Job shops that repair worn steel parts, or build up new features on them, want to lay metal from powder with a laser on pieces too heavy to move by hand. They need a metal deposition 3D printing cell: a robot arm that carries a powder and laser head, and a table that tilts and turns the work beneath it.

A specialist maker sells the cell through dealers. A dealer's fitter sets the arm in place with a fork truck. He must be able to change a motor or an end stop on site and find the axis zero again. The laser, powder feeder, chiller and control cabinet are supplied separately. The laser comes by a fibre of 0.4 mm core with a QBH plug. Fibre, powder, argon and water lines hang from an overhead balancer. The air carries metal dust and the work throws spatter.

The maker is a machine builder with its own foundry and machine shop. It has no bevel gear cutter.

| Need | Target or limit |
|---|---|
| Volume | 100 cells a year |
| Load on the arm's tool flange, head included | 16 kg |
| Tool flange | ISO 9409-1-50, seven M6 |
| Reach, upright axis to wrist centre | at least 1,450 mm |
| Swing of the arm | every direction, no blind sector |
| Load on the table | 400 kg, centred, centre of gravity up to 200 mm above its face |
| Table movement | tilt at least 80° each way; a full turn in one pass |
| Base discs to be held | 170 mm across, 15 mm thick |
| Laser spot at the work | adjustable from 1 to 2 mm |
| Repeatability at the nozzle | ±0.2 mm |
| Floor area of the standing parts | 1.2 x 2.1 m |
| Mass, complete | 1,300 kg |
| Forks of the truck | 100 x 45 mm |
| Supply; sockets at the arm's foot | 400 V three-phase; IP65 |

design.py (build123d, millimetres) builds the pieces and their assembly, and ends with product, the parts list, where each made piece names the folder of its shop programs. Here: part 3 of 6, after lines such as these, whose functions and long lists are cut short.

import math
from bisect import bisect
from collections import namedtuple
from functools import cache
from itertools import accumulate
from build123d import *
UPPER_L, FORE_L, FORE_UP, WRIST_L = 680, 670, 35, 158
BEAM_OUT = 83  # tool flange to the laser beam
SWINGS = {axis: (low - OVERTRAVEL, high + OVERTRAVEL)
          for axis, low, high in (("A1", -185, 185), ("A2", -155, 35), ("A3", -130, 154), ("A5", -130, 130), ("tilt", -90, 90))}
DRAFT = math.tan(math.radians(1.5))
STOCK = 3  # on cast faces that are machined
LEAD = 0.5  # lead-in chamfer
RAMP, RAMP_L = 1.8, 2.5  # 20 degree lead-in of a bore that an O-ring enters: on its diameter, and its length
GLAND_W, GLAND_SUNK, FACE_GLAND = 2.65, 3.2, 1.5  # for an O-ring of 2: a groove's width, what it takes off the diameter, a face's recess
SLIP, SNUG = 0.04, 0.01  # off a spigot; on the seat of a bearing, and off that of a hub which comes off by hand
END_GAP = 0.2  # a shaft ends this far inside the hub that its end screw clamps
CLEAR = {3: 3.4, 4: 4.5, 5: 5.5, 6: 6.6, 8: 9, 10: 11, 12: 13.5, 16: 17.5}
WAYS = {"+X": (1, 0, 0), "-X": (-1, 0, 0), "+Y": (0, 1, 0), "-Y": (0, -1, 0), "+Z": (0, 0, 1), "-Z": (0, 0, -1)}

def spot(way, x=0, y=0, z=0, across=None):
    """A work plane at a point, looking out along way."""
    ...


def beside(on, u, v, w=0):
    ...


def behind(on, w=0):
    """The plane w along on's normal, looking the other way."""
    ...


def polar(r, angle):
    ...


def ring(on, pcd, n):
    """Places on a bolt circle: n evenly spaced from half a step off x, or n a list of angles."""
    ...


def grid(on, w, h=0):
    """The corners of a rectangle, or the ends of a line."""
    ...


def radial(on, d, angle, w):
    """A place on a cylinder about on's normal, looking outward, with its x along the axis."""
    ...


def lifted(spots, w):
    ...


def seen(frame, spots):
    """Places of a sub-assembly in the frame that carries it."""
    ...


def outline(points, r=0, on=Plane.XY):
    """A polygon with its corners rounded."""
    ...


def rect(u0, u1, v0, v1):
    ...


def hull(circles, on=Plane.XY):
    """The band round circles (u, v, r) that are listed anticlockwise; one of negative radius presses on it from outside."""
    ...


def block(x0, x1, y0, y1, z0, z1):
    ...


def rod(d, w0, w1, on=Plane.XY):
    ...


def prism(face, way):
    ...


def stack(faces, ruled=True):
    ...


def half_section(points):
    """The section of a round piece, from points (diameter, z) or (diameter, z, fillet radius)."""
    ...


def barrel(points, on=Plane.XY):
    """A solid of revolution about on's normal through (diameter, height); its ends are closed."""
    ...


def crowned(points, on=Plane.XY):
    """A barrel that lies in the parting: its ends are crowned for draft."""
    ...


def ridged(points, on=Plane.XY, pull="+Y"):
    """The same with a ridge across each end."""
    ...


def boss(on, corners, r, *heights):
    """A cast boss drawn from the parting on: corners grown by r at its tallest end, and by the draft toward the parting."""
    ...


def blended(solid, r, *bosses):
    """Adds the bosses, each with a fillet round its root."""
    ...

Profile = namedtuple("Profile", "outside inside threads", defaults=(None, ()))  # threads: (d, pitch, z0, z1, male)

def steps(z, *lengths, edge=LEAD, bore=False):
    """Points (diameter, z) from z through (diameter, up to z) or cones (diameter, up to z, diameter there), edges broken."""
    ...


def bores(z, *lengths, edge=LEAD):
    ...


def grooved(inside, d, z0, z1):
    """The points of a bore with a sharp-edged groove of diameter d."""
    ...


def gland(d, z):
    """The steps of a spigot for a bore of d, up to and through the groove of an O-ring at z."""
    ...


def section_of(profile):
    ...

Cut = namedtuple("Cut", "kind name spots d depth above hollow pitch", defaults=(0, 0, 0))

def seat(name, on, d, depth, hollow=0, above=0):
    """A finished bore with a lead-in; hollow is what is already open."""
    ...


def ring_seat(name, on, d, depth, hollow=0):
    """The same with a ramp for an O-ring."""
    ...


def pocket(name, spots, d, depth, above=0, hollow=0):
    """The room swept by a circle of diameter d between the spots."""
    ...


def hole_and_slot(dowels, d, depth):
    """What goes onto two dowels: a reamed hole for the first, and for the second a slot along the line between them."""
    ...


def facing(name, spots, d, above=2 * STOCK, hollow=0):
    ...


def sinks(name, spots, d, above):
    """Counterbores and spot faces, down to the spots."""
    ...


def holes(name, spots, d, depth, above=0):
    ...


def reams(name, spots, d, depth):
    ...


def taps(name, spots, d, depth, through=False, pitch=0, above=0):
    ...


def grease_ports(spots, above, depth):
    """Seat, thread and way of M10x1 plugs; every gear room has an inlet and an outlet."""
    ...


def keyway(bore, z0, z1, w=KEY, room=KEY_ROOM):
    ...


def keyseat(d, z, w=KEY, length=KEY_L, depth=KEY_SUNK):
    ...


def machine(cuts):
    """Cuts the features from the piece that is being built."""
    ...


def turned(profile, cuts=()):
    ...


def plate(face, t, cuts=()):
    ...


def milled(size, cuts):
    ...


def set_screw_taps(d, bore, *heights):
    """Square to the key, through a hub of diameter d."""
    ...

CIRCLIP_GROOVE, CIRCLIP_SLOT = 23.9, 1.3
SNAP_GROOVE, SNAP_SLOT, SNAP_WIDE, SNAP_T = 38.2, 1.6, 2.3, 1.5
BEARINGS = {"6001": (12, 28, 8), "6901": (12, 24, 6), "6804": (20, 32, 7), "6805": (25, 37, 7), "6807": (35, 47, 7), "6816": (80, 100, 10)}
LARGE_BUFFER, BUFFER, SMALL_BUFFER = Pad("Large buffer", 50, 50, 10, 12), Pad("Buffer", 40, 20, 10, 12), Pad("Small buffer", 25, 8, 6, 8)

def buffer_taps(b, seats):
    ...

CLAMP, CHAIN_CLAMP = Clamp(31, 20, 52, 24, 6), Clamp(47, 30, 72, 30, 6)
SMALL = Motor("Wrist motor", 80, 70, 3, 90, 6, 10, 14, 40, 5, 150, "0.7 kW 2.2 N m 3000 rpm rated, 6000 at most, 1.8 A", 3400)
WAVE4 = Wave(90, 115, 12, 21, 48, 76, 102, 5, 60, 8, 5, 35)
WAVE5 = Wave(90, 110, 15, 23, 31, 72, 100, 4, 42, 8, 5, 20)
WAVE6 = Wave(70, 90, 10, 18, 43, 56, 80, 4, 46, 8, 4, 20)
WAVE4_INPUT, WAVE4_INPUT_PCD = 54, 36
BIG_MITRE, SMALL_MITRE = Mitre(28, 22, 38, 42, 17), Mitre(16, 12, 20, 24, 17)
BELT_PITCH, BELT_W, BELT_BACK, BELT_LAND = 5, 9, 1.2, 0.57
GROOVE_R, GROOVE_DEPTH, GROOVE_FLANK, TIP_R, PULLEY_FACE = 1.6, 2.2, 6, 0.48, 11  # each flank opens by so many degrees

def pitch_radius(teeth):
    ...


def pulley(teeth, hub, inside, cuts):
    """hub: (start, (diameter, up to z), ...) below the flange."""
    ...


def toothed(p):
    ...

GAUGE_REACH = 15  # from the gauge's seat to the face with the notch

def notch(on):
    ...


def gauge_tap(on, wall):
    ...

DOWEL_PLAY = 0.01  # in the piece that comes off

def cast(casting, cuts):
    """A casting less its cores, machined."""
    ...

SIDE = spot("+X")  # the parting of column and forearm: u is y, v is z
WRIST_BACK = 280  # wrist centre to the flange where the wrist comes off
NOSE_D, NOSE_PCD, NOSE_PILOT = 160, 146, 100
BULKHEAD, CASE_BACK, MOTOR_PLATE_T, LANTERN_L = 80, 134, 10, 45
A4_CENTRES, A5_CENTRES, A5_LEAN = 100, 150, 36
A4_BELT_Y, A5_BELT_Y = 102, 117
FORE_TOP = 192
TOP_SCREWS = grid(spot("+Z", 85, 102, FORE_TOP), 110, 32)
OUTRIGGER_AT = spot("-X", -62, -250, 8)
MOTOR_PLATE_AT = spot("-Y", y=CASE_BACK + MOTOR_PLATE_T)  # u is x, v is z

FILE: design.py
LANTERN = Profile(steps(0, (104, LANTERN_L), (SMALL.spigot - SLIP, LANTERN_L + 3)), bores(0, (SMALL.spigot, 5), (60, LANTERN_L + 3)))
LANTERN_CUTS = [holes("motor screws", ring(spot("-Z"), SMALL.pcd, 4), CLEAR[6], LANTERN_L)]


def make_a6_lantern():
    return turned(LANTERN, LANTERN_CUTS)


# The coupling is keyed to the motor and cross-pinned to the A6 tube; z runs from the motor's flange
COUPLING = Profile(steps(20, (30, 56)), bores(20, (SMALL.shaft, 56)))
COUPLING_SCREW, CROSS_PIN = 30, radial(Plane.XY, 30, 90, 49)
COUPLING_CUTS = [keyway(SMALL.shaft, 20, 56, SMALL.key, 2.3), set_screw_taps(30, SMALL.shaft, COUPLING_SCREW), reams("cross pin", [CROSS_PIN], 4, 31)]


def make_a6_coupling():
    return turned(COUPLING, COUPLING_CUTS)


# Three drive tubes, one inside the other, plug onto the wrist's hexagons. z is the forearm's y.
SHAFT_LINE = spot("+Y", z=FORE_UP)
# They run 2 clear of each other. The hexagons differ in length, so that each is turned into its socket before the next arrives
HEXAGON_PLAY, CIRCLIP_AT = 0.02, A5_BELT_Y + PULLEY_FACE
Tube = namedtuple("Tube", "d flats corners plug start seat seat_from end key_at")
TUBES = {"A4": Tube(38, 30, 34, 25, -380, 35, BULKHEAD - 7, A4_BELT_Y - 1, 92),
         "A5": Tube(26, 19, 21.6, 19, -352, 25, A4_BELT_Y, CIRCLIP_AT + 3.5, A5_BELT_Y + 4),
         "A6": Tube(15, 10, 11.4, 13, -330, SMALL.shaft, CASE_BACK - 1, CASE_BACK + 13, None)}


def tube_profile(t):
    groove = [(t.seat + SNUG, CIRCLIP_AT), (CIRCLIP_GROOVE, CIRCLIP_AT + CIRCLIP_SLOT)] * (t is TUBES["A5"])
    return Profile(steps(t.start, (t.d, t.seat_from), *groove, (t.seat + (SNUG if t.key_at else -SNUG), t.end)),
                   bores(t.start, (t.corners + 0.8, t.start + 2, t.flats), (t.flats, t.end), edge=0))


def tube_cuts(t):
    socket = Cut("socket", "hexagon socket", [spot("-Z", z=t.start)], t.flats + HEXAGON_PLAY, t.plug + 2)
    pin = radial(Plane.XY, t.seat, 90, MOTOR_PLATE_AT.origin.Y + LANTERN_L - CROSS_PIN.origin.Z)
    return [socket, keyseat(t.seat, t.key_at) if t.key_at else reams("cross pin", [pin], 4, t.seat + 1)]


def make_a4_drive_tube():
    return turned(tube_profile(TUBES["A4"]), tube_cuts(TUBES["A4"]))


def make_a5_drive_tube():
    return turned(tube_profile(TUBES["A5"]), tube_cuts(TUBES["A5"]))


def make_a6_drive_tube():
    return turned(tube_profile(TUBES["A6"]), tube_cuts(TUBES["A6"]))


REAR_TEETH = 40
A4_HUB_END = BULKHEAD - A4_BELT_Y
PULLEY_SCREW = -6
MOTOR_PULLEY = pulley(REAR_TEETH, (-18, (30, -1.5)), bores(-18, (SMALL.shaft, PULLEY_FACE)),
                      [keyway(SMALL.shaft, -18, PULLEY_FACE, SMALL.key, 2.3), set_screw_taps(30, SMALL.shaft, PULLEY_SCREW)])
# The A5 tube's 6805 bearing lies in the A4 pulley, between a shoulder and a snap ring; the A5 pulley's hub reaches through the ring
SNAP_AT = BEARINGS["6805"][2]
A5_HUB_END = A4_BELT_Y + SNAP_AT - A5_BELT_Y
A4_PULLEY = pulley(REAR_TEETH, (A4_HUB_END, (38.8, A4_HUB_END + 2), (46, -1.5)),
                   grooved(bores(A4_HUB_END, (35, 0), (37 - SNUG, PULLEY_FACE), edge=0.3), SNAP_GROOVE, SNAP_AT, SNAP_AT + SNAP_SLOT),
                   [keyway(35, A4_HUB_END, PULLEY_FACE), set_screw_taps(46, 35, PULLEY_SCREW)])
A5_PULLEY = pulley(REAR_TEETH, (A5_HUB_END, (28.8, A5_HUB_END + 1), (31, -1.5)), bores(A5_HUB_END, (25, PULLEY_FACE), edge=0.3),
                   [keyway(25, A5_HUB_END, PULLEY_FACE)])


@cache
def make_motor_pulley():
    return toothed(MOTOR_PULLEY)


def make_a4_pulley():
    return toothed(A4_PULLEY)


def make_a5_pulley():
    return toothed(A5_PULLEY)


# Angle brackets are drawn as bent: the foot lies on z = 0 toward -x, and the leg rises with its back on x = 0
BRACKET_T, BRACKET_R = 6, 7
BEND = BRACKET_T + BRACKET_R
Angle = namedtuple("Angle", "t r foot leg holes cuts")  # foot (x, y) and leg (z, y): outlines that start and end at the bend


def angle_bracket(a):
    y0, y1, out = a.leg[0][1], a.leg[-1][1], a.r + a.t
    with BuildPart() as bracket:
        extrude(outline(a.foot), amount=a.t, dir=(0, 0, 1))
        extrude(outline([(y, z) for z, y in a.leg], 0, SIDE), amount=a.t, dir=(-1, 0, 0))
        bend = outline(rect(y0, y1, 0, a.t), 0, SIDE.offset(-out))
        revolve(bend, Axis((-out, 0, out), (0, -1, 0)), 90)
        machine([*a.holes, *a.cuts])
    return bracket.part


# The outrigger carries the conduit across the front of the elbow
OUTRIGGER = Pos(OUTRIGGER_AT.origin.X, OUTRIGGER_AT.origin.Y, 48) * Rot(180, 0, 0)
OUTRIGGER_CLAMPS = [Plane((-183, -50, 0), (*polar(1, -25), 0), WAYS["-Z"]), spot("-Z", -104, across="+Y")]
OUTRIGGER_SCREWS = grid(spot("-X", -BRACKET_T, 0, 40), 40)
OUTRIGGER_SHEET = Angle(BRACKET_T, BRACKET_R, [(-BEND, 34), (-120, 34), (-209, -24), (-219, -47), (-157, -76), (-137, -34), (-BEND, -34)],
                        [(BEND, -34), (54, -34), (54, 34), (BEND, 34)], [holes("screws", OUTRIGGER_SCREWS, CLEAR[8], BRACKET_T)],
                        [taps("clamps", [s for c in OUTRIGGER_CLAMPS for s in grid(c, CLAMP.span)], 6, BRACKET_T, through=True)])


def make_outrigger():
    return angle_bracket(OUTRIGGER_SHEET)


# The valve bracket stands on the forearm; in its own frame y is the forearm's x
VALVE_BRACKET = Pos(0, -30, FORE_TOP) * Rot(0, 0, -90)
TOP_CLAMP = spot("+Z", -75, -28, BRACKET_T, across="+Y")
REGULATOR_AT, VALVES_AT = spot("+X", 0, 110, 158), spot("+X", 0, 104, 62)
KNOB_AT = spot("-X", -BRACKET_T, 28, 112)
VALVE_SCREWS = grid(REGULATOR_AT, 44) + grid(VALVES_AT, 0, 76) + grid(KNOB_AT, 0, 44)
VALVE_SHEET = Angle(BRACKET_T, BRACKET_R, [(-BEND, 140), (-32, 140), (-32, 155), (-160, 155), (-160, -64), (-32, -64), (-32, 10), (-BEND, 10)],
                    [(BEND, 10), (258, 10), (258, 72), (176, 92), (176, 140), (BEND, 140)],
                    [holes("screws", lifted(seen(VALVE_BRACKET.inverse(), TOP_SCREWS), BRACKET_T), CLEAR[6], BRACKET_T)],
                    [taps("clamp", grid(TOP_CLAMP, CLAMP.span), 6, BRACKET_T, through=True),
                     taps("fittings", VALVE_SCREWS, 4, BRACKET_T, through=True)])
# Mouths of the push-in ports
REGULATOR_PORTS = {"in": spot("-X", -28, 11, 30), "out": spot("+X", 28, 11, 30)}
VALVE_PORTS = {"in": spot("+X", 36, 0, 13), "shield": spot("+X", 36, -20, 13), "carrier": spot("-X", -36, -20, 13), "hopper": spot("-X", -36, 0, 13)}
NEEDLE_PORTS = {"in": spot("+X", 26, 0, 17), "out": spot("+Z", -4, 0, 42)}


def stubs(ports):
    return [rod(11, -14, 0, mouth) for mouth in ports.values()]


def make_valve_bracket():
    return angle_bracket(VALVE_SHEET)


def make_gas_regulator():
    """Filter regulator with its gauge, on a back plate; y is up."""
    up = spot("+Y", z=24)
    with BuildPart() as unit:
        extrude(outline(rect(-28, 28, -14, 14), 3), amount=4)
        extrude(outline(rect(-17, 17, -18, 18), 4), amount=44)
        add([barrel(steps(-42, (26, 0), (28, 38), (10, 56), edge=2), up), barrel(steps(43, (12, 48), (30, 58), edge=1))])
        add(stubs(REGULATOR_PORTS))
        machine([holes("screws", grid(spot("+Z", z=4), 44), CLEAR[4], 4)])
    return unit.part


def make_valve_block():
    with BuildPart() as unit:
        extrude(outline(rect(-26, 26, -44, 44), 3), amount=4)
        add(block(-26, 26, -31, 31, 4, 22))
        with BuildSketch(Plane.XY.offset(22)):  # three valves
            with GridLocations(1, 20, 1, 3):
                RectangleRounded(46, 17, 2)
        extrude(amount=22)
        add(stubs(VALVE_PORTS))
        machine([holes("screws", grid(spot("+Z", z=4), 0, 76), CLEAR[4], 4)])
    return unit.part


def make_needle_valve():
    with BuildPart() as unit:
        extrude(outline(rect(-12, 12, -28, 28), 3), amount=4)
        add([block(-22, 14, -15, 15, 4, 30), *stubs(NEEDLE_PORTS)])
        add(barrel(steps(20, (34, 28), (12, 42), (32, 60), edge=1.5), spot("-X", 0, 0, 20)))
        machine([holes("screws", grid(spot("+Z", z=4), 0, 44), CLEAR[4], 4)])
    return unit.part


# ================================================================ wrist: origin at its centre
CROSS = 122.24  # the cross shafts lie this far behind A5: 37 teeth of belt between the far sides of the pulleys
A4_OUT = spot("+Z", z=-211)
FORK_BACK, FORK_FLANGE_T, WRIST_D = -186, 12, 132
CHEEK_IN, CHEEK_OUT, CHEEK_R, CROSS_R = 43, 69, 66, 46
SWING_HALF = 41
A5_OUT = spot("-X", SWING_HALF - 3, across="+Z")
A6_OUT = spot("+Z", z=130)
CROSS_RIGHT, CROSS_LEFT = spot("+X", z=-CROSS, across="-Z"), spot("-X", z=-CROSS, across="-Z")
PIVOT_RIGHT, PIVOT_LEFT = spot("+X", across="+Z"), spot("-X", across="+Z")
INPUT_LINE = spot("-Z", z=-CROSS)  # the input shafts run back from the mitres' apex

NOSE_SCREWS = ring(spot("+Z", z=12 - WRIST_BACK), NOSE_PCD, 8)
A4_SEAT = A4_OUT.offset(-WAVE4.rear)
A4_NOTCH = radial(Plane.XY, WRIST_D, 180, -193)
A4_GAUGE = A4_NOTCH.offset(GAUGE_REACH)
# A bar, pinned to a flat of the wrist body, holds that gauge over the hub; its origin is the gauge's seat
GAUGE_BAR = (-74, 9, -9, 9, -GAUGE_REACH - 2, 0)
GAUGE_BAR_SCREWS, GAUGE_BAR_DOWELS = (grid(spot("+Z", -56), span) for span in (12, 26))
GAUGE_BAR_CUTS = [pocket("relief", grid(spot("-Z", 0, 0, GAUGE_BAR[4]), 0, 20), 21, 4), gauge_tap(Plane.XY, GAUGE_REACH - 2),
                  holes("screws", GAUGE_BAR_SCREWS, CLEAR[4], -GAUGE_BAR[4]), reams("dowels", GAUGE_BAR_DOWELS, 4, 1 - GAUGE_BAR[4])]
A4_SEAL_AT = -209.5
WRIST_BODY = Profile(steps(-WRIST_BACK - 5, (NOSE_PILOT - 2 * SLIP, -WRIST_BACK), (NOSE_D, 12 - WRIST_BACK), (WRIST_D, -201.5)),
                     bores(-WRIST_BACK - 5, (WAVE4.body, A4_SEAT.origin.Z), (117, A4_SEAL_AT), (120, -201.5)))
WRIST_BODY_CUTS = [holes("flange screws", [behind(s, -12) for s in NOSE_SCREWS], CLEAR[6], 12),
                   reams("dowel", [behind(s) for s in ring(spot("+Z", z=-WRIST_BACK), NOSE_PCD, [90])], 6.03, 12),
                   taps("reducer screws", ring(A4_SEAT, WAVE4.pcd, 8), 5, 13),
                   facing("gauge bar flat", [beside(A4_GAUGE, u, v, GAUGE_BAR[4]) for u, v in rect(-66.25, -10, -10, 10)], 16.5, above=3),
                   reams("bar dowels", seen(A4_GAUGE.location, lifted(GAUGE_BAR_DOWELS, GAUGE_BAR[4])), 4, 12),
                   taps("gauge bar", seen(A4_GAUGE.location, lifted(GAUGE_BAR_SCREWS, GAUGE_BAR[4])), 4, 10)]


def make_gauge_bar():
    return milled(GAUGE_BAR, GAUGE_BAR_CUTS)


def make_wrist_body():
    return turned(WRIST_BODY, WRIST_BODY_CUTS)


HUB_FRONT, HUB_BEARING, HUB_SEAL = -CROSS - BIG_MITRE.back, -202.5, -203.5
FORK_SCREWS = ring(spot("+Z", z=FORK_BACK), 118, [a + b for a in (90, 270) for b in (-24, 0, 24)])
HUB_SCREWS = ring(spot("+Z", z=FORK_BACK + 3), WAVE4.out_pcd, WAVE4.out_n)
A4_HUB = Profile(steps(-214, (95.4, A4_SEAL_AT, 100), (100, -200), (WRIST_D, FORK_BACK), (72 - SLIP, FORK_BACK + 3), (44, HUB_FRONT)),
                 bores(-214, (WAVE4.out, -211), (35, HUB_SEAL), (32 - SNUG, HUB_BEARING + 7), (28, HUB_FRONT - 7), (32 - SNUG, HUB_FRONT)))
A4_HUB_CUTS = [holes("reducer screws", HUB_SCREWS, CLEAR[5], 28), taps("fork screws", FORK_SCREWS, 6, 14, through=True), notch(A4_NOTCH)]


def make_a4_hub():
    return turned(A4_HUB, A4_HUB_CUTS)


CARTRIDGE_D, CARTRIDGE_FLANGE, CARTRIDGE_PCD, CARTRIDGE_SEAT = 60, 80, 70, 58
BELT_COVER_SCREWS = [(u, side * v) for u, v in ((42, 42), (-38, 54), (-94, 43)) for side in (-1, 1)]  # along the wrist, across it
A5_SEAT = behind(A5_OUT, -WAVE5.front)
SUPPORT_SEAT = 47
SWING_NOSE_D = 80
A5_NOTCH = radial(Plane.XY, SWING_NOSE_D, 180, 78)
A5_GAUGE = A5_NOTCH.offset(GAUGE_REACH)
# The mitres run in a bath of fluid grease, in two rooms that O-rings and lip seals close
FORK_PLUGS, SWING_PLUGS = ([radial(Plane.XY, d - 4, a, z) for a in (90, 270)] for d, z in ((2 * CROSS_R, -CROSS), (SWING_NOSE_D, 46)))
# At each end of A5 a buffer on the swing housing's nose lands on the fork's cross barrel
A5_BUFFERS = [radial(Plane.XY, 2 * (abs(polar(CROSS, angle)[1]) - CROSS_R - SMALL_BUFFER.high), side, -polar(CROSS, angle)[0])
              for angle, side in zip(SWINGS["A5"], (90, 270))]
IDLER_AT = (-66, 18.5)
IDLERS = {"A5 idler": beside(PIVOT_RIGHT, *IDLER_AT, CHEEK_OUT), "A6 idler": beside(PIVOT_LEFT, *IDLER_AT, CHEEK_OUT)}
IDLER_SET = 1  # an idler's screw stands this far inward of its bush, toward the tight end of the travel
IDLER_SCREWS = [beside(on, 0, -IDLER_SET) for on in IDLERS.values()]
FORK_CUTS = [
    facing("back", [spot("-Z", z=FORK_BACK)], WRIST_D + 6, hollow=60),
    seat("hub pilot", spot("-Z", z=FORK_BACK), 72, 12, hollow=60),
    *[facing("cheek", [on.offset(CHEEK_OUT), beside(on, 22 - CROSS, 0, CHEEK_OUT)], 2 * CHEEK_R + 8, above=5) for on in (PIVOT_RIGHT, PIVOT_LEFT)],
    *[cut for on in (CROSS_RIGHT, CROSS_LEFT) for cut in (
        pocket("cartridge flange", [on.offset(CHEEK_OUT)], CARTRIDGE_FLANGE + 1, CHEEK_OUT - CARTRIDGE_SEAT, hollow=52),
        ring_seat("cartridge", on.offset(CARTRIDGE_SEAT), CARTRIDGE_D, 24, hollow=52),
        taps("cartridge screws", ring(on.offset(CARTRIDGE_SEAT), CARTRIDGE_PCD, 4), 4, 9))],
    pocket("A5 flange room", [PIVOT_RIGHT.offset(CHEEK_OUT)], WAVE5.flange + 2, CHEEK_OUT - A5_SEAT.origin.X, hollow=82),
    seat("A5 reducer", A5_SEAT, WAVE5.body, 13, hollow=82),
    taps("A5 reducer screws", ring(A5_SEAT, WAVE5.pcd, 8), 4, 12, through=True),
    seat("support bearing", PIVOT_LEFT.offset(CHEEK_OUT), 100 - SNUG, CHEEK_OUT - SUPPORT_SEAT, hollow=82),
    pocket("trunnion way", [PIVOT_LEFT.offset(SUPPORT_SEAT)], 94, 7, hollow=82),
    *[taps("cover screws", [beside(on, *p, CHEEK_OUT) for p in BELT_COVER_SCREWS], 4, 10) for on in (PIVOT_RIGHT, PIVOT_LEFT)],
    holes("flange screws", [behind(s) for s in FORK_SCREWS], CLEAR[6], FORK_FLANGE_T),
    *[pocket("screw seats", grid(spot(way, 0, side * 47, FORK_BACK + FORK_FLANGE_T + 9), 90), 18, 0, above=20) for way, side in (("+Y", 1), ("-Y", -1))],
    sinks("gauge seat", [A5_GAUGE], 18, 5), gauge_tap(A5_GAUGE, 13), *grease_ports(FORK_PLUGS, 3, 15),
    taps("idlers", IDLER_SCREWS, 5, 13),
]


def diamond(half, reach=200):
    """Two side faces, half out from the middle at the parting y = 0, and drafted from it."""
    lean = half - DRAFT * 100
    return prism(outline([(half, 0), (lean, 100), (-lean, 100), (-half, 0), (-lean, -100), (lean, -100)], 0, spot("+Z", z=-reach)), (0, 0, 2 * reach))

@cache
def wrist_fork_casting():
    side = hull([(0, 0, CHEEK_R), (-CROSS, 0, CROSS_R + 1)], PIVOT_RIGHT.offset(-80))
    wide = CHEEK_IN + DRAFT * 100
    gap = outline([(CHEEK_IN, 0), (wide, 100), (-wide, 100), (-CHEEK_IN, 0), (-wide, -100), (wide, -100)], 0, spot("+Z", z=-200))
    cheeks = (prism(side, (160, 0, 0)) & diamond(CHEEK_OUT + 4)) - prism(gap, (0, 0, 400))
    flange_top = FORK_BACK + FORK_FLANGE_T + 1.5
    neck = ridged([(WRIST_D, FORK_BACK - 2), (WRIST_D, flange_top), (88, flange_top + 1, 4), (86, -CROSS)])
    x, _, z = A5_GAUGE.origin
    ear = boss(spot("-Y"), rect(x + 1, x + 8, CHEEK_R - 6, z + 7), 3, -10, 10)
    skin = rod(2 * CROSS_R, -60, 60, CROSS_RIGHT) + cheeks.solids() + neck + ear
    gears = crowned([(54, -105), (54, -36), (63, -35), (63, 35), (54, 36), (54, 105)], CROSS_RIGHT) + crowned([(62, 0), (62, 100)], INPUT_LINE)
    return skin, [gears, crowned([(84, -105), (84, 105)], PIVOT_RIGHT)]


def make_wrist_fork():
    return cast(wrist_fork_casting(), FORK_CUTS)


TRUNNION_PILOT, TRUNNION_PCD, SWING_WALL = 56, 67, 12
A6_SEAT = A6_OUT.offset(-WAVE6.rear)
SWING_SCREWS = ring(A5_OUT.offset(SWING_WALL), WAVE5.out_pcd, WAVE5.out_n)
FLANGE_D = 63
A6_GAUGE = radial(A6_OUT, FLANGE_D + 2 * GAUGE_REACH, 0, 2)
# A bracket, dowelled to a pad of the swing housing, reaches over the reducer with that gauge; its origin is the gauge's seat
GAUGE_BRACKET, BRACKET_FOOT, BRACKET_FOOT_T = (-39, 9, -11, 11, -10.5, 8.5), spot("+Z", -30, 0, 3.5), 5
BRACKET_DOWELS = grid(BRACKET_FOOT, 9, 14)[::2]
GAUGE_BRACKET_CUTS = [*[facing(name, [spot("-Z", x, y, z) for x, y in rect(start, end - 5.5, -11, 11)], 11, z - GAUGE_BRACKET[4])
                        for name, start, end, z in (("room for the reducer", -22, -11.5, -1), ("foot", -36, -20, BRACKET_FOOT.origin.Z))],
                      sinks("gauge seat", [Plane.XY], 15, GAUGE_BRACKET[5]), gauge_tap(Plane.XY, -GAUGE_BRACKET[4]),
                      holes("screw", [BRACKET_FOOT.offset(BRACKET_FOOT_T)], CLEAR[4], BRACKET_FOOT_T),
                      reams("dowels", lifted(BRACKET_DOWELS, BRACKET_FOOT_T), 3 + DOWEL_PLAY, BRACKET_FOOT_T + 1)]
BRACKET_PAD = seen(A6_GAUGE.location, [BRACKET_FOOT])[0]
SWING_CUTS = [
    *[facing("side", [on.offset(SWING_HALF)], 104, above=4) for on in (PIVOT_RIGHT, PIVOT_LEFT)],
    seat("A5 output pilot", PIVOT_RIGHT.offset(SWING_HALF), WAVE5.out, 3),
    holes("A5 output screws", [behind(s, -SWING_WALL) for s in SWING_SCREWS], CLEAR[5], SWING_WALL),
    ring_seat("trunnion pilot", PIVOT_LEFT.offset(SWING_HALF), TRUNNION_PILOT, 20, hollow=46),
    pocket("gear room", [PIVOT_LEFT.offset(SWING_HALF - 20)], 54, 2 * SWING_HALF - 23 - SWING_WALL),
    taps("trunnion screws", ring(PIVOT_LEFT.offset(SWING_HALF), TRUNNION_PCD, 4), 5, 10),
    facing("nose", [A6_SEAT], 98, hollow=60),
    seat("A6 reducer", A6_SEAT, WAVE6.body, WAVE6.length - WAVE6.rear + 2, hollow=42),
    taps("A6 reducer screws", ring(A6_SEAT, WAVE6.pcd, 8), 4, 10),
    sinks("buffer seats", A5_BUFFERS, SMALL_BUFFER.d + 1, 8), buffer_taps(SMALL_BUFFER, A5_BUFFERS), *grease_ports(SWING_PLUGS, 4, 18),
    facing("bracket pad", grid(BRACKET_PAD, 0, 24), 24, above=4), taps("gauge bracket", [BRACKET_PAD], 4, 9),
    reams("bracket dowels", seen(A6_GAUGE.location, BRACKET_DOWELS), 3, 6), notch(A5_NOTCH),
]


@cache
def swing_housing_casting():
    nose = A6_SEAT.origin.Z
    skin = ridged([(96, -SWING_HALF - 2), (96, SWING_HALF + 2)], PIVOT_RIGHT)
    skin = blended(skin, 2.5, ridged([(SWING_NOSE_D, 0), (SWING_NOSE_D, nose - 22, 6), (92, nose - 15, 3), (92, nose + 2)]))
    x, _, z = BRACKET_PAD.origin
    skin += boss(spot("-Y"), rect(x - 12, x + 0.5, z - 6.5, z + 6.5), 2, -12, 12)
    room = crowned([(48, -22), (48, 80)], PIVOT_LEFT) + crowned([(44, 0), (44, nose - 25), (64, nose - 24), (64, nose + 40)])
    return skin, [room]


def make_gauge_bracket():
    return milled(GAUGE_BRACKET, GAUGE_BRACKET_CUTS)


def make_swing_housing():
    return cast(swing_housing_casting(), SWING_CUTS)


# Each cross shaft runs in two 6001 bearings, with a mitre gear inside and a pulley outside; z runs out from the apex.
# Its seal runs on a hardened and ground collar between them: no bearing passes over that, and the key seats pass clear of the lip
Track = namedtuple("Track", "d start end")
PULLEY_AT = CHEEK_OUT + 3
PULLEY_KEY, PULLEY_SEAT = PULLEY_AT + 4.2, PULLEY_AT + 9.5  # the end washer lies sunk on this seat
CARTRIDGE_RING, TRUNNION_RING, CROSS_SEAL_AT = CARTRIDGE_SEAT - 6, SWING_HALF - 6, CHEEK_OUT - 17


def cross_track(g):
    return Track(15, g.back + 8, CHEEK_OUT - 10.5)


def cross_shaft_profile(g):
    track = cross_track(g)
    return Profile(steps(g.front + END_GAP, (10 - SNUG, g.back), (12 + SNUG, track.start), (track.d, track.end), (track.d, CHEEK_OUT - 8, 13.2),
                         (12 + SNUG, CHEEK_OUT), (10 - SNUG, PULLEY_SEAT - END_GAP), edge=0.3))


def cross_keys(g):
    return [g.back - 6, PULLEY_KEY]


def cross_ends(g):
    """The seats of the end washers."""
    return [spot("-Z", z=g.front), spot("+Z", z=PULLEY_SEAT)]


def end_taps(*seats):
    return taps("end screws", lifted(seats, -END_GAP), 4, 10.5)


def cross_shaft_cuts(g):
    return [*(keyseat(10, z) for z in cross_keys(g)), end_taps(*cross_ends(g))]


def two_bearing_bore(g):
    return bores(g.back, (28 - SNUG, g.back + 8), (24, CHEEK_OUT - 8), (28 - SNUG, CHEEK_OUT))


def cartridge_profile(g):
    nose = [(40, 40)] if g is SMALL_MITRE else []
    outside = steps(g.back, *nose, *gland(CARTRIDGE_D, CARTRIDGE_RING), (CARTRIDGE_D - SLIP, CARTRIDGE_SEAT),
                    (CARTRIDGE_FLANGE, CARTRIDGE_SEAT + 5), (40, CHEEK_OUT))
    return Profile(outside, two_bearing_bore(g))


CARTRIDGE_SCREWS = ring(spot("+Z", z=CARTRIDGE_SEAT + 5), CARTRIDGE_PCD, 4)
CARTRIDGE_CUTS = [holes("screws", CARTRIDGE_SCREWS, CLEAR[4], 5)]
TRUNNION = Profile(steps(SMALL_MITRE.back, *gland(TRUNNION_PILOT, TRUNNION_RING), (TRUNNION_PILOT - SLIP, SWING_HALF),
                         (80 + SNUG, SUPPORT_SEAT + 10), (86, CHEEK_OUT)), two_bearing_bore(SMALL_MITRE))
TRUNNION_SCREWS = ring(spot("+Z", z=CHEEK_OUT - 6), TRUNNION_PCD, 4)
TRUNNION_CUTS = [sinks("screw heads", TRUNNION_SCREWS, 10, 6), holes("screws", TRUNNION_SCREWS, CLEAR[5], CHEEK_OUT - 6 - SWING_HALF)]


def make_a5_cross_shaft():
    return turned(cross_shaft_profile(BIG_MITRE), cross_shaft_cuts(BIG_MITRE))


@cache
def make_a6_cross_shaft():
    return turned(cross_shaft_profile(SMALL_MITRE), cross_shaft_cuts(SMALL_MITRE))


def make_a5_cartridge():
    return turned(cartridge_profile(BIG_MITRE), CARTRIDGE_CUTS)


def make_a6_cartridge():
    return turned(cartridge_profile(SMALL_MITRE), CARTRIDGE_CUTS)


def make_trunnion():
    return turned(TRUNNION, TRUNNION_CUTS)


DRIVE_TEETH, DRIVEN_TEETH = 30, 20
HUB_L = PULLEY_SEAT - PULLEY_AT
DRIVE_PULLEY = pulley(DRIVE_TEETH, (-3, (17, -1.5)), bores(-3, (10, HUB_L), (14, PULLEY_FACE), edge=0.3), [keyway(10, -3, PULLEY_FACE)])
DRIVEN_PULLEY = pulley(DRIVEN_TEETH, (-2,), bores(-2, (14, PULLEY_FACE - HUB_L), (10, PULLEY_FACE), edge=0.3), [keyway(10, -2, PULLEY_FACE)])
PULLEY_SPACER = Profile(steps(0, (17, 3), edge=0.3), bores(0, (10.1, 3), edge=0))
# A 6001 bearing runs on each belt's back; its bush slides on its screw, 2.5 in and 0.5 out, to set the tension
IDLER_UP, IDLER_TOP, IDLER_BORE = 4.5, 12.6, 8
IDLER_BUSH = Profile(steps(0, (16, IDLER_UP), (12 + SNUG, IDLER_TOP), edge=0.3), bores(0, (IDLER_BORE, IDLER_TOP), edge=0))
WRIST_BELT = (75, (0, 0, pitch_radius(DRIVE_TEETH)), (CROSS, 0, pitch_radius(DRIVEN_TEETH)), (CROSS + IDLER_AT[0], IDLER_AT[1], -14 - BELT_BACK))
REAR_BELTS = {axis: (REAR_TEETH + 2 * centres // BELT_PITCH, *((x, 0, pitch_radius(REAR_TEETH)) for x in (0, centres)))
              for axis, centres in (("A4", A4_CENTRES), ("A5", A5_CENTRES))}


@cache
def make_idler_bush():
    return turned(IDLER_BUSH)


@cache
def make_drive_pulley():
    return toothed(DRIVE_PULLEY)


@cache
def make_driven_pulley():
    return toothed(DRIVEN_PULLEY)


def make_pulley_spacer():
    return turned(PULLEY_SPACER)


# The three input shafts end in hexagons; z runs back from the mitres' apex
def plug_end(axis):
    t = TUBES[axis]
    return FORE_L - CROSS + t.start + t.plug


def plug_steps(axis):
    """The round that the hexagon is cut from, and the cone that leads it in."""
    t = TUBES[axis]
    return (t.corners, plug_end(axis) - 2), (t.corners, plug_end(axis), t.flats - 1)


def plug_flats(axis, length=0):
    t = TUBES[axis]
    return Cut("flats", "hexagon", [spot("+Z", z=plug_end(axis))], t.flats - SLIP, length or t.plug + 0.5, hollow=t.corners + 1)


def plug_root(axis):
    return plug_end(axis) - plug_flats(axis).depth


A4_INPUT_AT = WAVE4_INPUT - A4_OUT.origin.Z - CROSS
A4_INPUT = Profile(steps(A4_INPUT_AT - 2, (47, A4_INPUT_AT + 5), *plug_steps("A4")), bores(A4_INPUT_AT - 2, (42, A4_INPUT_AT), (24, plug_end("A4"))))
A4_INPUT_SCREWS = ring(spot("+Z", z=A4_INPUT_AT + 5), WAVE4_INPUT_PCD, 6)
A4_INPUT_CUTS = [plug_flats("A4", plug_end("A4") - A4_INPUT_AT - 5), holes("screws", [behind(s, -5) for s in A4_INPUT_SCREWS], CLEAR[3], 5)]
# A seal behind the hub's bearings closes the outside of the A5 shaft, and one in its rear end the gap round the A6 shaft. Both run
# on hardened and ground tracks that no bearing passes, and go on last, over fitting sleeves on the hexagons
A5_TRACK = Track(21.9, -HUB_BEARING - CROSS, 10 - HUB_SEAL - CROSS)
INNER_SEAL_AT = plug_end("A5") - 3.5
BUSH_AT = INNER_SEAL_AT - 10.5
A6_TRACK = Track(12 - SLIP, BUSH_AT - 3, plug_root("A6") - 2)
A5_INPUT = Profile(steps(31, (20 - SNUG, BIG_MITRE.back - 1), (20 - SNUG, BIG_MITRE.back, 20 + SNUG), (20 + SNUG, BIG_MITRE.back + 8),
                         (19.6, A5_TRACK.start - 8), (20 + SNUG, A5_TRACK.start), (A5_TRACK.d, A5_TRACK.end), (22, plug_root("A5")),
                         *plug_steps("A5"), edge=0.3),
                   bores(31, (14, INNER_SEAL_AT), (16, plug_end("A5") - LEAD), (16, plug_end("A5"), 16.4), edge=0))
A5_INPUT_KEY, A6_INPUT_KEY = 36.5, SMALL_MITRE.back - 6
A5_INPUT_CUTS = [plug_flats("A5"), keyseat(20, A5_INPUT_KEY)]
A6_INPUT = Profile(steps(SMALL_MITRE.front + END_GAP, (10 - SNUG, SMALL_MITRE.back), (12 + SNUG, SMALL_MITRE.back + 6), (13, A6_TRACK.start),
                         (A6_TRACK.d, A6_TRACK.end), (A6_TRACK.d, plug_root("A6"), TUBES["A6"].corners), *plug_steps("A6"), edge=0.4))
A6_INPUT_CUTS = [plug_flats("A6"), keyseat(10, A6_INPUT_KEY), end_taps(cross_ends(SMALL_MITRE)[0])]


def make_a4_input_shaft():
    return turned(A4_INPUT, A4_INPUT_CUTS)


def make_a5_input_shaft():
    return turned(A5_INPUT, A5_INPUT_CUTS)


def make_a6_input_shaft():
    return turned(A6_INPUT, A6_INPUT_CUTS)


BELT_COVER_H, BELT_COVER_WALL, BELT_COVER_SEAT = 21.5, 4, 12
BELT_COVER_HEADS = [spot("+Z", *p, BELT_COVER_SEAT) for p in BELT_COVER_SCREWS]
BELT_COVER_CUTS = [facing("rim", [spot("-Z"), spot("-Z", 20 - CROSS)], 2 * CHEEK_R + 12, above=STOCK, hollow=60),
                   sinks("screw heads", BELT_COVER_HEADS, 8, 10), holes("screws", BELT_COVER_HEADS, CLEAR[4], BELT_COVER_SEAT)]


@cache
def belt_cover_casting():
    def dome(less, low, high, r):
        side = lambda z: hull([(0, 0, CHEEK_R - less - DRAFT * z), (-CROSS, 0, CROSS_R + 1 - less - DRAFT * z)], Plane.XY.offset(z))
        plain = stack([side(low), side(high)])
        return plain.fillet(r, plain.edges().group_by(Axis.Z)[-1])

    room = dome(BELT_COVER_WALL, -2, BELT_COVER_H - BELT_COVER_WALL, 4) - [barrel([(14, -4), (15.2, 19)], spot("+Z", *p)) for p in BELT_COVER_SCREWS]
    return dome(0, -2, BELT_COVER_H, 8), [room + boss(spot("-Z", z=-2), [(0, 0), (-CROSS, 0)], 30, 30)]


def make_belt_cover():
    return cast(belt_cover_casting(), BELT_COVER_CUTS)


# Tool flange to ISO 9409-1-50-7-M6
FLANGE_PCD, FLANGE_FACE = 50, spot("+Z", z=WRIST_L)
TOOL_SCREWS = [90 + 45 * k for k in range(1, 8)]
FLANGE_SCREWS = ring(A6_OUT.offset(16), WAVE6.out_pcd, WAVE6.out_n)
TOOL_FLANGE = Profile(steps(A6_OUT.origin.Z - 3, (FLANGE_D - SLIP, WRIST_L)),
                      bores(A6_OUT.origin.Z - 3, (WAVE6.out, A6_OUT.origin.Z), (20, WRIST_L - 6), (31.5, WRIST_L)))
TOOL_FLANGE_CUTS = [sinks("screw heads", FLANGE_SCREWS, 8, WRIST_L - A6_OUT.origin.Z - 16), holes("screws", FLANGE_SCREWS, CLEAR[4], 16),
                    taps("tool screws", ring(FLANGE_FACE, FLANGE_PCD, TOOL_SCREWS), 6, 12), reams("pin", ring(FLANGE_FACE, FLANGE_PCD, [90]), 6, 8),
                    notch(A6_GAUGE.offset(-GAUGE_REACH))]


def make_tool_flange():
    return turned(TOOL_FLANGE, TOOL_FLANGE_CUTS)


# ================================================================ deposition head: z up the beam, +y toward the wrist
CASE_W, CASE_H, CASE_FRONT, CASE_REAR, CASE_FLOOR = 100, 244, -41, 66, 48
ADAPTER_T = 20
ADAPTER_FACE = spot("-Y", y=CASE_REAR)
ADAPTER_SCREWS = ring(ADAPTER_FACE.offset(-7), FLANGE_PCD, TOOL_SCREWS)
HOUSING_SCREWS = grid(spot("+Y", y=CASE_REAR), 76, 200)
ADAPTER_DOWELS = grid(spot("+Y", y=CASE_REAR), 76, 160)[::2]  # the head goes back on where it was
ADAPTER = (-CASE_W / 2, CASE_W / 2, CASE_REAR, CASE_REAR + ADAPTER_T, -CASE_H / 2, CASE_H / 2)
ADAPTER_CUTS = [seat("flange pilot", behind(ADAPTER_FACE, -ADAPTER_T), FLANGE_D, 3),
                reams("pin", [spot("+Y", 0, BEAM_OUT, FLANGE_PCD / 2)], 6.03, 10),
                *hole_and_slot(ADAPTER_DOWELS, 6 + DOWEL_PLAY, 8),
                holes("housing screws", lifted(HOUSING_SCREWS, ADAPTER_T), CLEAR[6], ADAPTER_T),
                sinks("screw heads", ADAPTER_SCREWS, 11, 7), holes("flange screws", ADAPTER_SCREWS, CLEAR[6], 10)]


def make_head_adapter():
    return milled(ADAPTER, ADAPTER_CUTS)


# From a fibre of 0.4 and NA 0.08 the lenses give a spot of 0.9 to 2.3, 13 below the tip where the powder cone closes
FOCAL_LENGTHS = {"Collimator lens": 60, "Focus lens": 125, "Protective window": 0, "Zoom lens": -150}
LENS_D, LENS_T, RING_D, RING_T, APERTURE = 30, 4, 32, 4, 26
COLLIMATOR_W, COLLIMATOR_H, MODULE_W, FOCUS_H, WINDOW_H, CENTRING_H = 50, 62, 64, 52, 47, 11
CASE_TOP, CASE_BOTTOM = spot("+Z", z=CASE_H / 2), spot("-Z", z=-CASE_H / 2)
HEAD_COVER_T, GASKET_T = 4, 1
HEAD_COVER_SCREWS = ([spot("+Z", x, y) for x in (-44, 44) for y in (-87, -29, 29, 87)]
                     + [spot("+Z", x, y) for x in (-36, 0, 36) for y in (-115, 115)])
HEAD_COVER_AT, OPTICS_ROOM, OPTICS_CORNER = spot("-Y", y=CASE_FRONT), (50, 192), 28
STAGE_AT = spot("-Y", y=CASE_FLOOR)
STAGE_SCREWS, STAGE_DOWELS = grid(Plane.XY, 0, 130), grid(Plane.XY, 0, 94)
ZOOM_GLAND = spot("+Z", -30, 36, CASE_H / 2)
HOUSING = (-CASE_W / 2, CASE_W / 2, CASE_FRONT, CASE_REAR, -CASE_H / 2, CASE_H / 2)


def dowel_places(on, w=MODULE_W):
    """Two dowels put each block of the optics on the beam's axis"""
    return [Plane((side * (w / 2 - 4), -10, on.origin.Z), on.x_dir, on.z_dir) for side in (-1, 1)]


def dowel_holes(spots, tight, depth=6):
    return reams("dowels", spots, 3 if tight else 3.02, depth)


def face_gland(on, bore):
    return pocket("O-ring recess", [on], bore + 4.6, FACE_GLAND)


HOUSING_CUTS = [
    pocket("optics room", grid(HEAD_COVER_AT, *OPTICS_ROOM), OPTICS_CORNER, CASE_FLOOR - CASE_FRONT),
    taps("cover screws", seen(HEAD_COVER_AT.location, HEAD_COVER_SCREWS), 3, 8),
    face_gland(CASE_TOP, 36), face_gland(CASE_BOTTOM, 36), dowel_holes(dowel_places(CASE_TOP, COLLIMATOR_W) + dowel_places(CASE_BOTTOM), True),
    dowel_holes([behind(s, CASE_FLOOR - CASE_REAR) for s in seen(STAGE_AT.location, STAGE_DOWELS)], True, CASE_REAR - CASE_FLOOR + 0.5),
    taps("adapter screws", HOUSING_SCREWS, 6, 12), reams("adapter dowels", ADAPTER_DOWELS, 6, 10),
    taps("slide screws", [behind(s, CASE_FLOOR - CASE_REAR) for s in seen(STAGE_AT.location, STAGE_SCREWS)], 4, CASE_REAR - CASE_FLOOR, through=True),
    pocket("beam way", [CASE_TOP], APERTURE, 13), taps("collimator screws", grid(CASE_TOP, 38, 38), 4, 12, through=True),
    taps("gland", [ZOOM_GLAND], 8, 14, through=True),
    pocket("beam way", [CASE_BOTTOM], APERTURE, 13), taps("module screws", grid(CASE_BOTTOM, 48, 48), 6, 12.5, through=True),
]


def make_optics_housing():
    return milled(HOUSING, HOUSING_CUTS)


PANEL_CUTS = [pocket("panel", grid(spot("+Z", z=HEAD_COVER_T), *OPTICS_ROOM), OPTICS_CORNER, 0.5)]


def cover_plate(t, cuts):
    screws = holes("screws", lifted(HEAD_COVER_SCREWS, t), CLEAR[3], t)
    return plate(outline(rect(-49, 49, 2 - CASE_H / 2, CASE_H / 2 - 2), 10), t, [screws, *cuts])


def make_optics_cover():
    return cover_plate(HEAD_COVER_T, PANEL_CUTS)


def make_cover_gasket():
    return cover_plate(GASKET_T, [pocket("opening", grid(spot("+Z", z=GASKET_T), *OPTICS_ROOM), OPTICS_CORNER, GASKET_T)])


def lens_cell(name, on):
    """A lens sits 14 down, under a threaded ring."""
    return [pocket(f"{name} seat", [on], LENS_D + 0.1, 14), Cut("thread", f"{name} ring", [on], RING_D, 14 - LENS_T, pitch=1),
            pocket(f"{name} thread run-out", [on], RING_D - 1, 16 - LENS_T)]


def square(w, z0, z1):
    return (-w / 2, w / 2, -w / 2, w / 2, z0, z1)


COLLIMATOR_TOP = CASE_TOP.offset(COLLIMATOR_H)
COLLIMATOR = square(COLLIMATOR_W, CASE_H / 2, CASE_H / 2 + COLLIMATOR_H)
# The water runs through the collimator, the focus block and the nozzle's jacket in turn; the fibre plug has its own two hoses
COLLIMATOR_WATER, FOCUS_WATER = ([spot(way, side * w / 2, y, z) for way, side in (("+X", 1), ("-X", -1))]
                                 for w, y, z in ((COLLIMATOR_W, 12.2, CASE_H / 2 + 26), (MODULE_W, 16.2, -CASE_H / 2 - 22)))


def water_way(ports):
    return [taps("water ports", ports, 5, 6), holes("water way", ports, 3, ports[0].origin.X + 0.5)]


COLLIMATOR_CUTS = [pocket("beam way", [COLLIMATOR_TOP], RING_D - 1, 12), Cut("thread", "fibre receiver", [COLLIMATOR_TOP], RING_D, 10, pitch=1),
                   holes("beam way", [COLLIMATOR_TOP], 18, COLLIMATOR_H), holes("screws", grid(COLLIMATOR_TOP, 38, 38), 5.5, COLLIMATOR_H),
                   *lens_cell("collimator", behind(CASE_TOP)), dowel_holes(dowel_places(behind(CASE_TOP), COLLIMATOR_W), False),
                   *water_way(COLLIMATOR_WATER)]
FOCUS_TOP, WINDOW_TOP, CENTRING_TOP = (behind(CASE_BOTTOM, w) for w in (0, FOCUS_H, FOCUS_H + WINDOW_H))
NOZZLE_AT = behind(CENTRING_TOP, -CENTRING_H)
FOCUS = square(MODULE_W, WINDOW_TOP.origin.Z, FOCUS_TOP.origin.Z)
WINDOW = square(MODULE_W, CENTRING_TOP.origin.Z, WINDOW_TOP.origin.Z)
SPLITTER_AT = spot("+X", MODULE_W / 2, 6, FOCUS_TOP.origin.Z - 40)
HATCHES = [spot("-Y", 0, -MODULE_W / 2, sum(size[4:]) / 2) for size in (FOCUS, WINDOW)]
HATCH_SCREWS, HATCH_T = grid(Plane.XY, 26, 34), 2
GAS_PORT = spot("+X", MODULE_W / 2, 0, NOZZLE_AT.origin.Z + 22)


def module_screws(top, high):
    return holes("screws", grid(top, 48, 48), CLEAR[6], high)


def hatch_taps(hatch, screws):
    return taps("hatch screws", seen(hatch.location, screws), 3, 6)


FOCUS_CUTS = [holes("beam way", [FOCUS_TOP], 24, FOCUS_H), *lens_cell("focus lens", FOCUS_TOP), module_screws(FOCUS_TOP, FOCUS_H),
              holes("cleaning port", HATCHES[:1], 14, MODULE_W / 2 - 8), face_gland(HATCHES[0], 17), hatch_taps(HATCHES[0], HATCH_SCREWS),
              taps("splitter", grid(SPLITTER_AT, 18), 3, 7), *water_way(FOCUS_WATER),
              dowel_holes(dowel_places(FOCUS_TOP) + dowel_places(behind(WINDOW_TOP)), False)]
# The window lies between two face seals in a drawer, whose front is the lower hatch
DRAWER_W, DRAWER_H, DRAWER_PLAY, WINDOW_SEAL_T = 36, 12, 0.1, 4  # the seals as fitted; free, they are 4.3 thick
DRAWER = (DRAWER_PLAY - DRAWER_W / 2, DRAWER_W / 2 - DRAWER_PLAY, -MODULE_W / 2, DRAWER_W / 2,
          WINDOW[5] - DRAWER_H + DRAWER_PLAY, WINDOW[5] - DRAWER_PLAY)
DRAWER_CUTS = [seat("window", WINDOW_TOP.offset(-DRAWER_PLAY), LENS_D + 0.1, DRAWER_H), hatch_taps(HATCHES[1], HATCH_SCREWS[2:])]
PANE = WINDOW_TOP.offset(-(DRAWER_H + LENS_T) / 2)
DRAWER_WAY = rect(4 - DRAWER_W / 2, DRAWER_W / 2 - 4, -MODULE_W / 2, DRAWER_W / 2)
WINDOW_CUTS = [holes("beam way", [WINDOW_TOP], 24, WINDOW_H), pocket("drawer way", [beside(WINDOW_TOP, *p) for p in DRAWER_WAY], 8, DRAWER_H),
               module_screws(WINDOW_TOP, WINDOW_H), hatch_taps(HATCHES[1], HATCH_SCREWS[:2]), face_gland(behind(CENTRING_TOP), 36),
               dowel_holes(dowel_places(WINDOW_TOP) + dowel_places(behind(CENTRING_TOP)), True),
               taps("shield gas", [GAS_PORT], 5, 6), holes("gas way", [GAS_PORT], 3, 22)]
# Four set screws shift the nozzle's carrier by up to 1 each way, until the powder cone closes on the beam. Screwed tight,
# the nozzle then clamps the frame's floor between its shoulder and the carrier
CARRIER_W, CARRIER_R, CARRIER_T, CENTRING_TRAVEL = 44, 14, 8, 1
CARRIER_AT = CENTRING_TOP.offset(-CARRIER_T - 0.1)
CENTRING = square(MODULE_W, NOZZLE_AT.origin.Z, CENTRING_TOP.origin.Z)
CENTRING_SCREWS = [radial(CARRIER_AT, MODULE_W, a, CARRIER_T / 2) for a in range(0, 360, 90)]
CENTRING_SCREW_L = (MODULE_W - CARRIER_W) // 2
CENTRING_CUTS = [pocket("carrier room", grid(CENTRING_TOP, *[CARRIER_W - 2 * CARRIER_R] * 2), 2 * (CARRIER_R + CENTRING_TRAVEL), CARRIER_T + 0.1),
                 pocket("nozzle way", [NOZZLE_AT], RING_D + 4 * CENTRING_TRAVEL, 4), module_screws(CENTRING_TOP, CENTRING_H),
                 dowel_holes(dowel_places(CENTRING_TOP), False), taps("centring screws", CENTRING_SCREWS, 4, CENTRING_SCREW_L, through=True)]
NOZZLE_THREAD = spot("+Z", z=CARRIER_T)
CARRIER_CUTS = [seat("thread core", NOZZLE_THREAD, RING_D - 1, CARRIER_T, hollow=RING_D - 3), Cut("thread", "nozzle", [NOZZLE_THREAD], RING_D, CARRIER_T + 2.5, pitch=1)]


def make_collimator_block():
    return milled(COLLIMATOR, COLLIMATOR_CUTS)


def make_focus_block():
    return milled(FOCUS, FOCUS_CUTS)


def make_window_block():
    return milled(WINDOW, WINDOW_CUTS)


def make_window_drawer():
    return milled(DRAWER, DRAWER_CUTS)


def make_centring_frame():
    return milled(CENTRING, CENTRING_CUTS)


def make_nozzle_carrier():
    return plate(outline(rect(*square(CARRIER_W, 0, 0)[:4]), CARRIER_R), CARRIER_T, CARRIER_CUTS)


@cache
def make_hatch():
    return plate(outline(rect(-19, 19, -23, 23), 3), HATCH_T, [holes("screws", lifted(HATCH_SCREWS, HATCH_T), CLEAR[3], HATCH_T)])


# The splitter divides the powder stream in two; y is up
SPLITTER = (-14, 14, -18, 8, 0, 14)
SPLITTER_PORTS = [spot("+Z", 0, -10, 14), spot("+X", 14, -10, 7), spot("-X", -14, -10, 7)]
SPLITTER_CUTS = [holes("screws", grid(spot("+Z", z=14), 18), CLEAR[3], 14), holes("outlet way", SPLITTER_PORTS[1:2], 3, 28),
                 *[taps("port", [p], 5, 5) for p in SPLITTER_PORTS]]


def make_powder_splitter():
    return milled(SPLITTER, SPLITTER_CUTS)


ZOOM_TRAVEL, CARRIAGE_TOP = 25, 24
HOLDER = (-26, 26, -22, CASE_FLOOR - CARRIAGE_TOP, -9, 9)
HOLDER_SCREWS = grid(spot("-Y", y=HOLDER[2]), 42)
CARRIAGE_DOWELS = grid(spot("+Z", z=CARRIAGE_TOP), 26)
HOLDER_CUTS = [pocket("beam way", [spot("+Z", z=9)], APERTURE, 18), *lens_cell("zoom lens", spot("+Z", z=9)),
               holes("screws", HOLDER_SCREWS, CLEAR[4], HOLDER[3] - HOLDER[2]),
               dowel_holes([behind(s) for s in seen(STAGE_AT.location, CARRIAGE_DOWELS)], True, 5.5)]


def make_zoom_lens_holder():
    return milled(HOLDER, HOLDER_CUTS)


def make_zoom_slide():
    """Rail, end blocks and stepper of a bought slide; y is its travel."""
    end = ZOOM_TRAVEL + 18
    with BuildPart() as slide:
        add([block(-15, 15, -72, 72, 0, 6), block(-6, 6, -end, end, 6, 10), block(-10, 10, -end, end, 10, 16)])
        add([block(-15, 15, -end - 8, -end, 6, 22), block(-15, 15, end, end + 16, 6, 28)])
        machine([holes("screws", lifted(STAGE_SCREWS, 6), CLEAR[4], 6), *hole_and_slot(STAGE_DOWELS, 3.02, 6)])
    return slide.part


def make_zoom_carriage():
    with BuildPart() as carriage:
        add(block(-26, 26, -18, 18, 7, CARRIAGE_TOP))
        add([block(-6.05, 6.05, -18, 18, 6, 10), block(-10.05, 10.05, -18, 18, 9.95, 16.05)], mode=Mode.SUBTRACT)
        machine([holes("threads", grid(spot("+Z", z=CARRIAGE_TOP), 42), 4, 11), dowel_holes(CARRIAGE_DOWELS, False)])
    return carriage.part


@cache
def make_lens(focal):
    """Fused silica, flat below; a window has no focal length."""
    r, edge = 0.45 * abs(focal), APERTURE / 2 - 0.5
    with BuildPart() as lens:
        Cylinder(LENS_D / 2, LENS_T, align=(Align.CENTER, Align.CENTER, Align.MIN))
        if focal:
            crown = math.copysign(r - math.sqrt(r ** 2 - edge ** 2), focal)
            with BuildSketch(Plane.XZ):
                with BuildLine():
                    arc = TangentArc((0, LENS_T + crown), (edge, LENS_T), tangent=(1, 0))
                    Polyline(arc @ 1, (0, LENS_T), arc @ 0)
                make_face()
            revolve(axis=Axis.Z, mode=Mode.ADD if focal > 0 else Mode.SUBTRACT)
    return lens.part


@cache
def make_lens_ring():
    with BuildPart() as retainer:
        revolve(half_section([(APERTURE, 0), (RING_D, 0), (RING_D, RING_T), (APERTURE, RING_T)]), Axis.Z)
        add(block(-15, 15, -0.8, 0.8, RING_T - 1, RING_T), mode=Mode.SUBTRACT)
    return retainer.part


FIBRE_PLUG_TOP, FIBRE_WATER = 152, grid(spot("+Z", z=106), 42)


def make_fibre_receiver():
    return turned(Profile(steps(-9, (RING_D, 0), (42, 8), (38, 28), edge=1), bores(-9, (18, 28))))


def make_fibre_lock_ring():
    return turned(Profile(steps(28, (44, 38), (41, 42), (44, 56), edge=0.8), bores(28, (18, 56))))


def make_fibre_plug():
    with BuildPart() as plug:
        revolve(section_of(Profile(steps(7, (18, 56), (36, 84), (32, 100), (32, 124, 26), edge=1))), Axis.Z)
        add([rod(9, -26, 26, spot("+X", z=91)), *(rod(7, -15, 0, mouth) for mouth in FIBRE_WATER)])
    return plug.part


def make_fibre_boot():
    return turned(Profile(steps(124, (22, 140), (22, FIBRE_PLUG_TOP, 13), edge=1)))


# Coaxial nozzle
POWDER_ANGLE, NOZZLE_L = 22, 116
cone_growth = lambda length: 2 * length * math.tan(math.radians(POWDER_ANGLE))
O_RINGS = (13.3, 47.3)
BARREL = Profile(steps(-9, (RING_D, -2), (30, 0), (56, 8), *gland(44, O_RINGS[0]), (44 - SLIP, 20), (32, 41), *gland(40, O_RINGS[1]),
                       (40 - SLIP, 53), (34, 56), (36, 64), (20, 90), edge=0.3),
                 bores(-9, (20, 28), (13, 82), (14, 90), edge=0.3),
                 [(RING_D, 1, -9, -2, True), (36, 1, 56, 64, True), (14, 1, 82, 90, False)])
# The jacket's bore is stepped, so that the lower O-ring passes the ports untouched; each ring enters over a cone
JACKET = Profile(steps(8, (56, 18), (49, 24), (56, 40), (49, 54)), bores(8, (44 + RAMP, 8 + RAMP_L, 44), (44, 38), (44, 44, 40), (40, 54)))
WATER_PORTS = [radial(Plane.XY, 54, a, 32) for a in (0, 180)]
JACKET_CUTS = [sinks("gasket seats", WATER_PORTS, 12, 1.5), taps("water ports", WATER_PORTS, 5, 8, through=True)]
POWDER_CONE = Profile(steps(54, (50, 60), (58, 77), (58, 93, 36)), bores(54, (36, 65.5), (35, 76), (29, 86), (30, 93), edge=0.3),
                      [(36, 1, 54, 65.5, False), (30, 1, 86, 93, False)])
POWDER_PORTS = [radial(Plane.XY, 56, a, 70) for a in (0, 180)]
POWDER_CONE_CUTS = [sinks("gasket seats", POWDER_PORTS, 12, 1.5), taps("powder ports", POWDER_PORTS, 5, 11.5, through=True)]
INNER_TIP = Profile(steps(83, (14, 88), (12.4, 90), (20, NOZZLE_L - 11.6), (20, NOZZLE_L, 20 - cone_growth(11.6)), edge=0.3),
                    bores(83, (9.2, NOZZLE_L), edge=0), [(14, 1, 83, 88, True)])
OUTER_TIP = Profile(steps(87, (30, 91), (28.4, 93), (35, 97), (35, NOZZLE_L + 1, 14.5), edge=0.3),
                    bores(87, (12.2 + cone_growth(13), NOZZLE_L - 13), (12.2 + cone_growth(13), NOZZLE_L, 12.2), (12.2, NOZZLE_L + 1), edge=0),
                    [(30, 1, 87, 91, True)])


def make_nozzle_barrel():
    return turned(BARREL)


def make_water_jacket():
    return turned(JACKET, JACKET_CUTS)


def make_powder_cone():
    return turned(POWDER_CONE, POWDER_CONE_CUTS)


def make_inner_tip():
    return turned(INNER_TIP)


def make_outer_tip():
    return turned(OUTER_TIP)


FITTING_L, GUIDE_T, GUIDE_EYE = 16.7, 3, (40, 50)
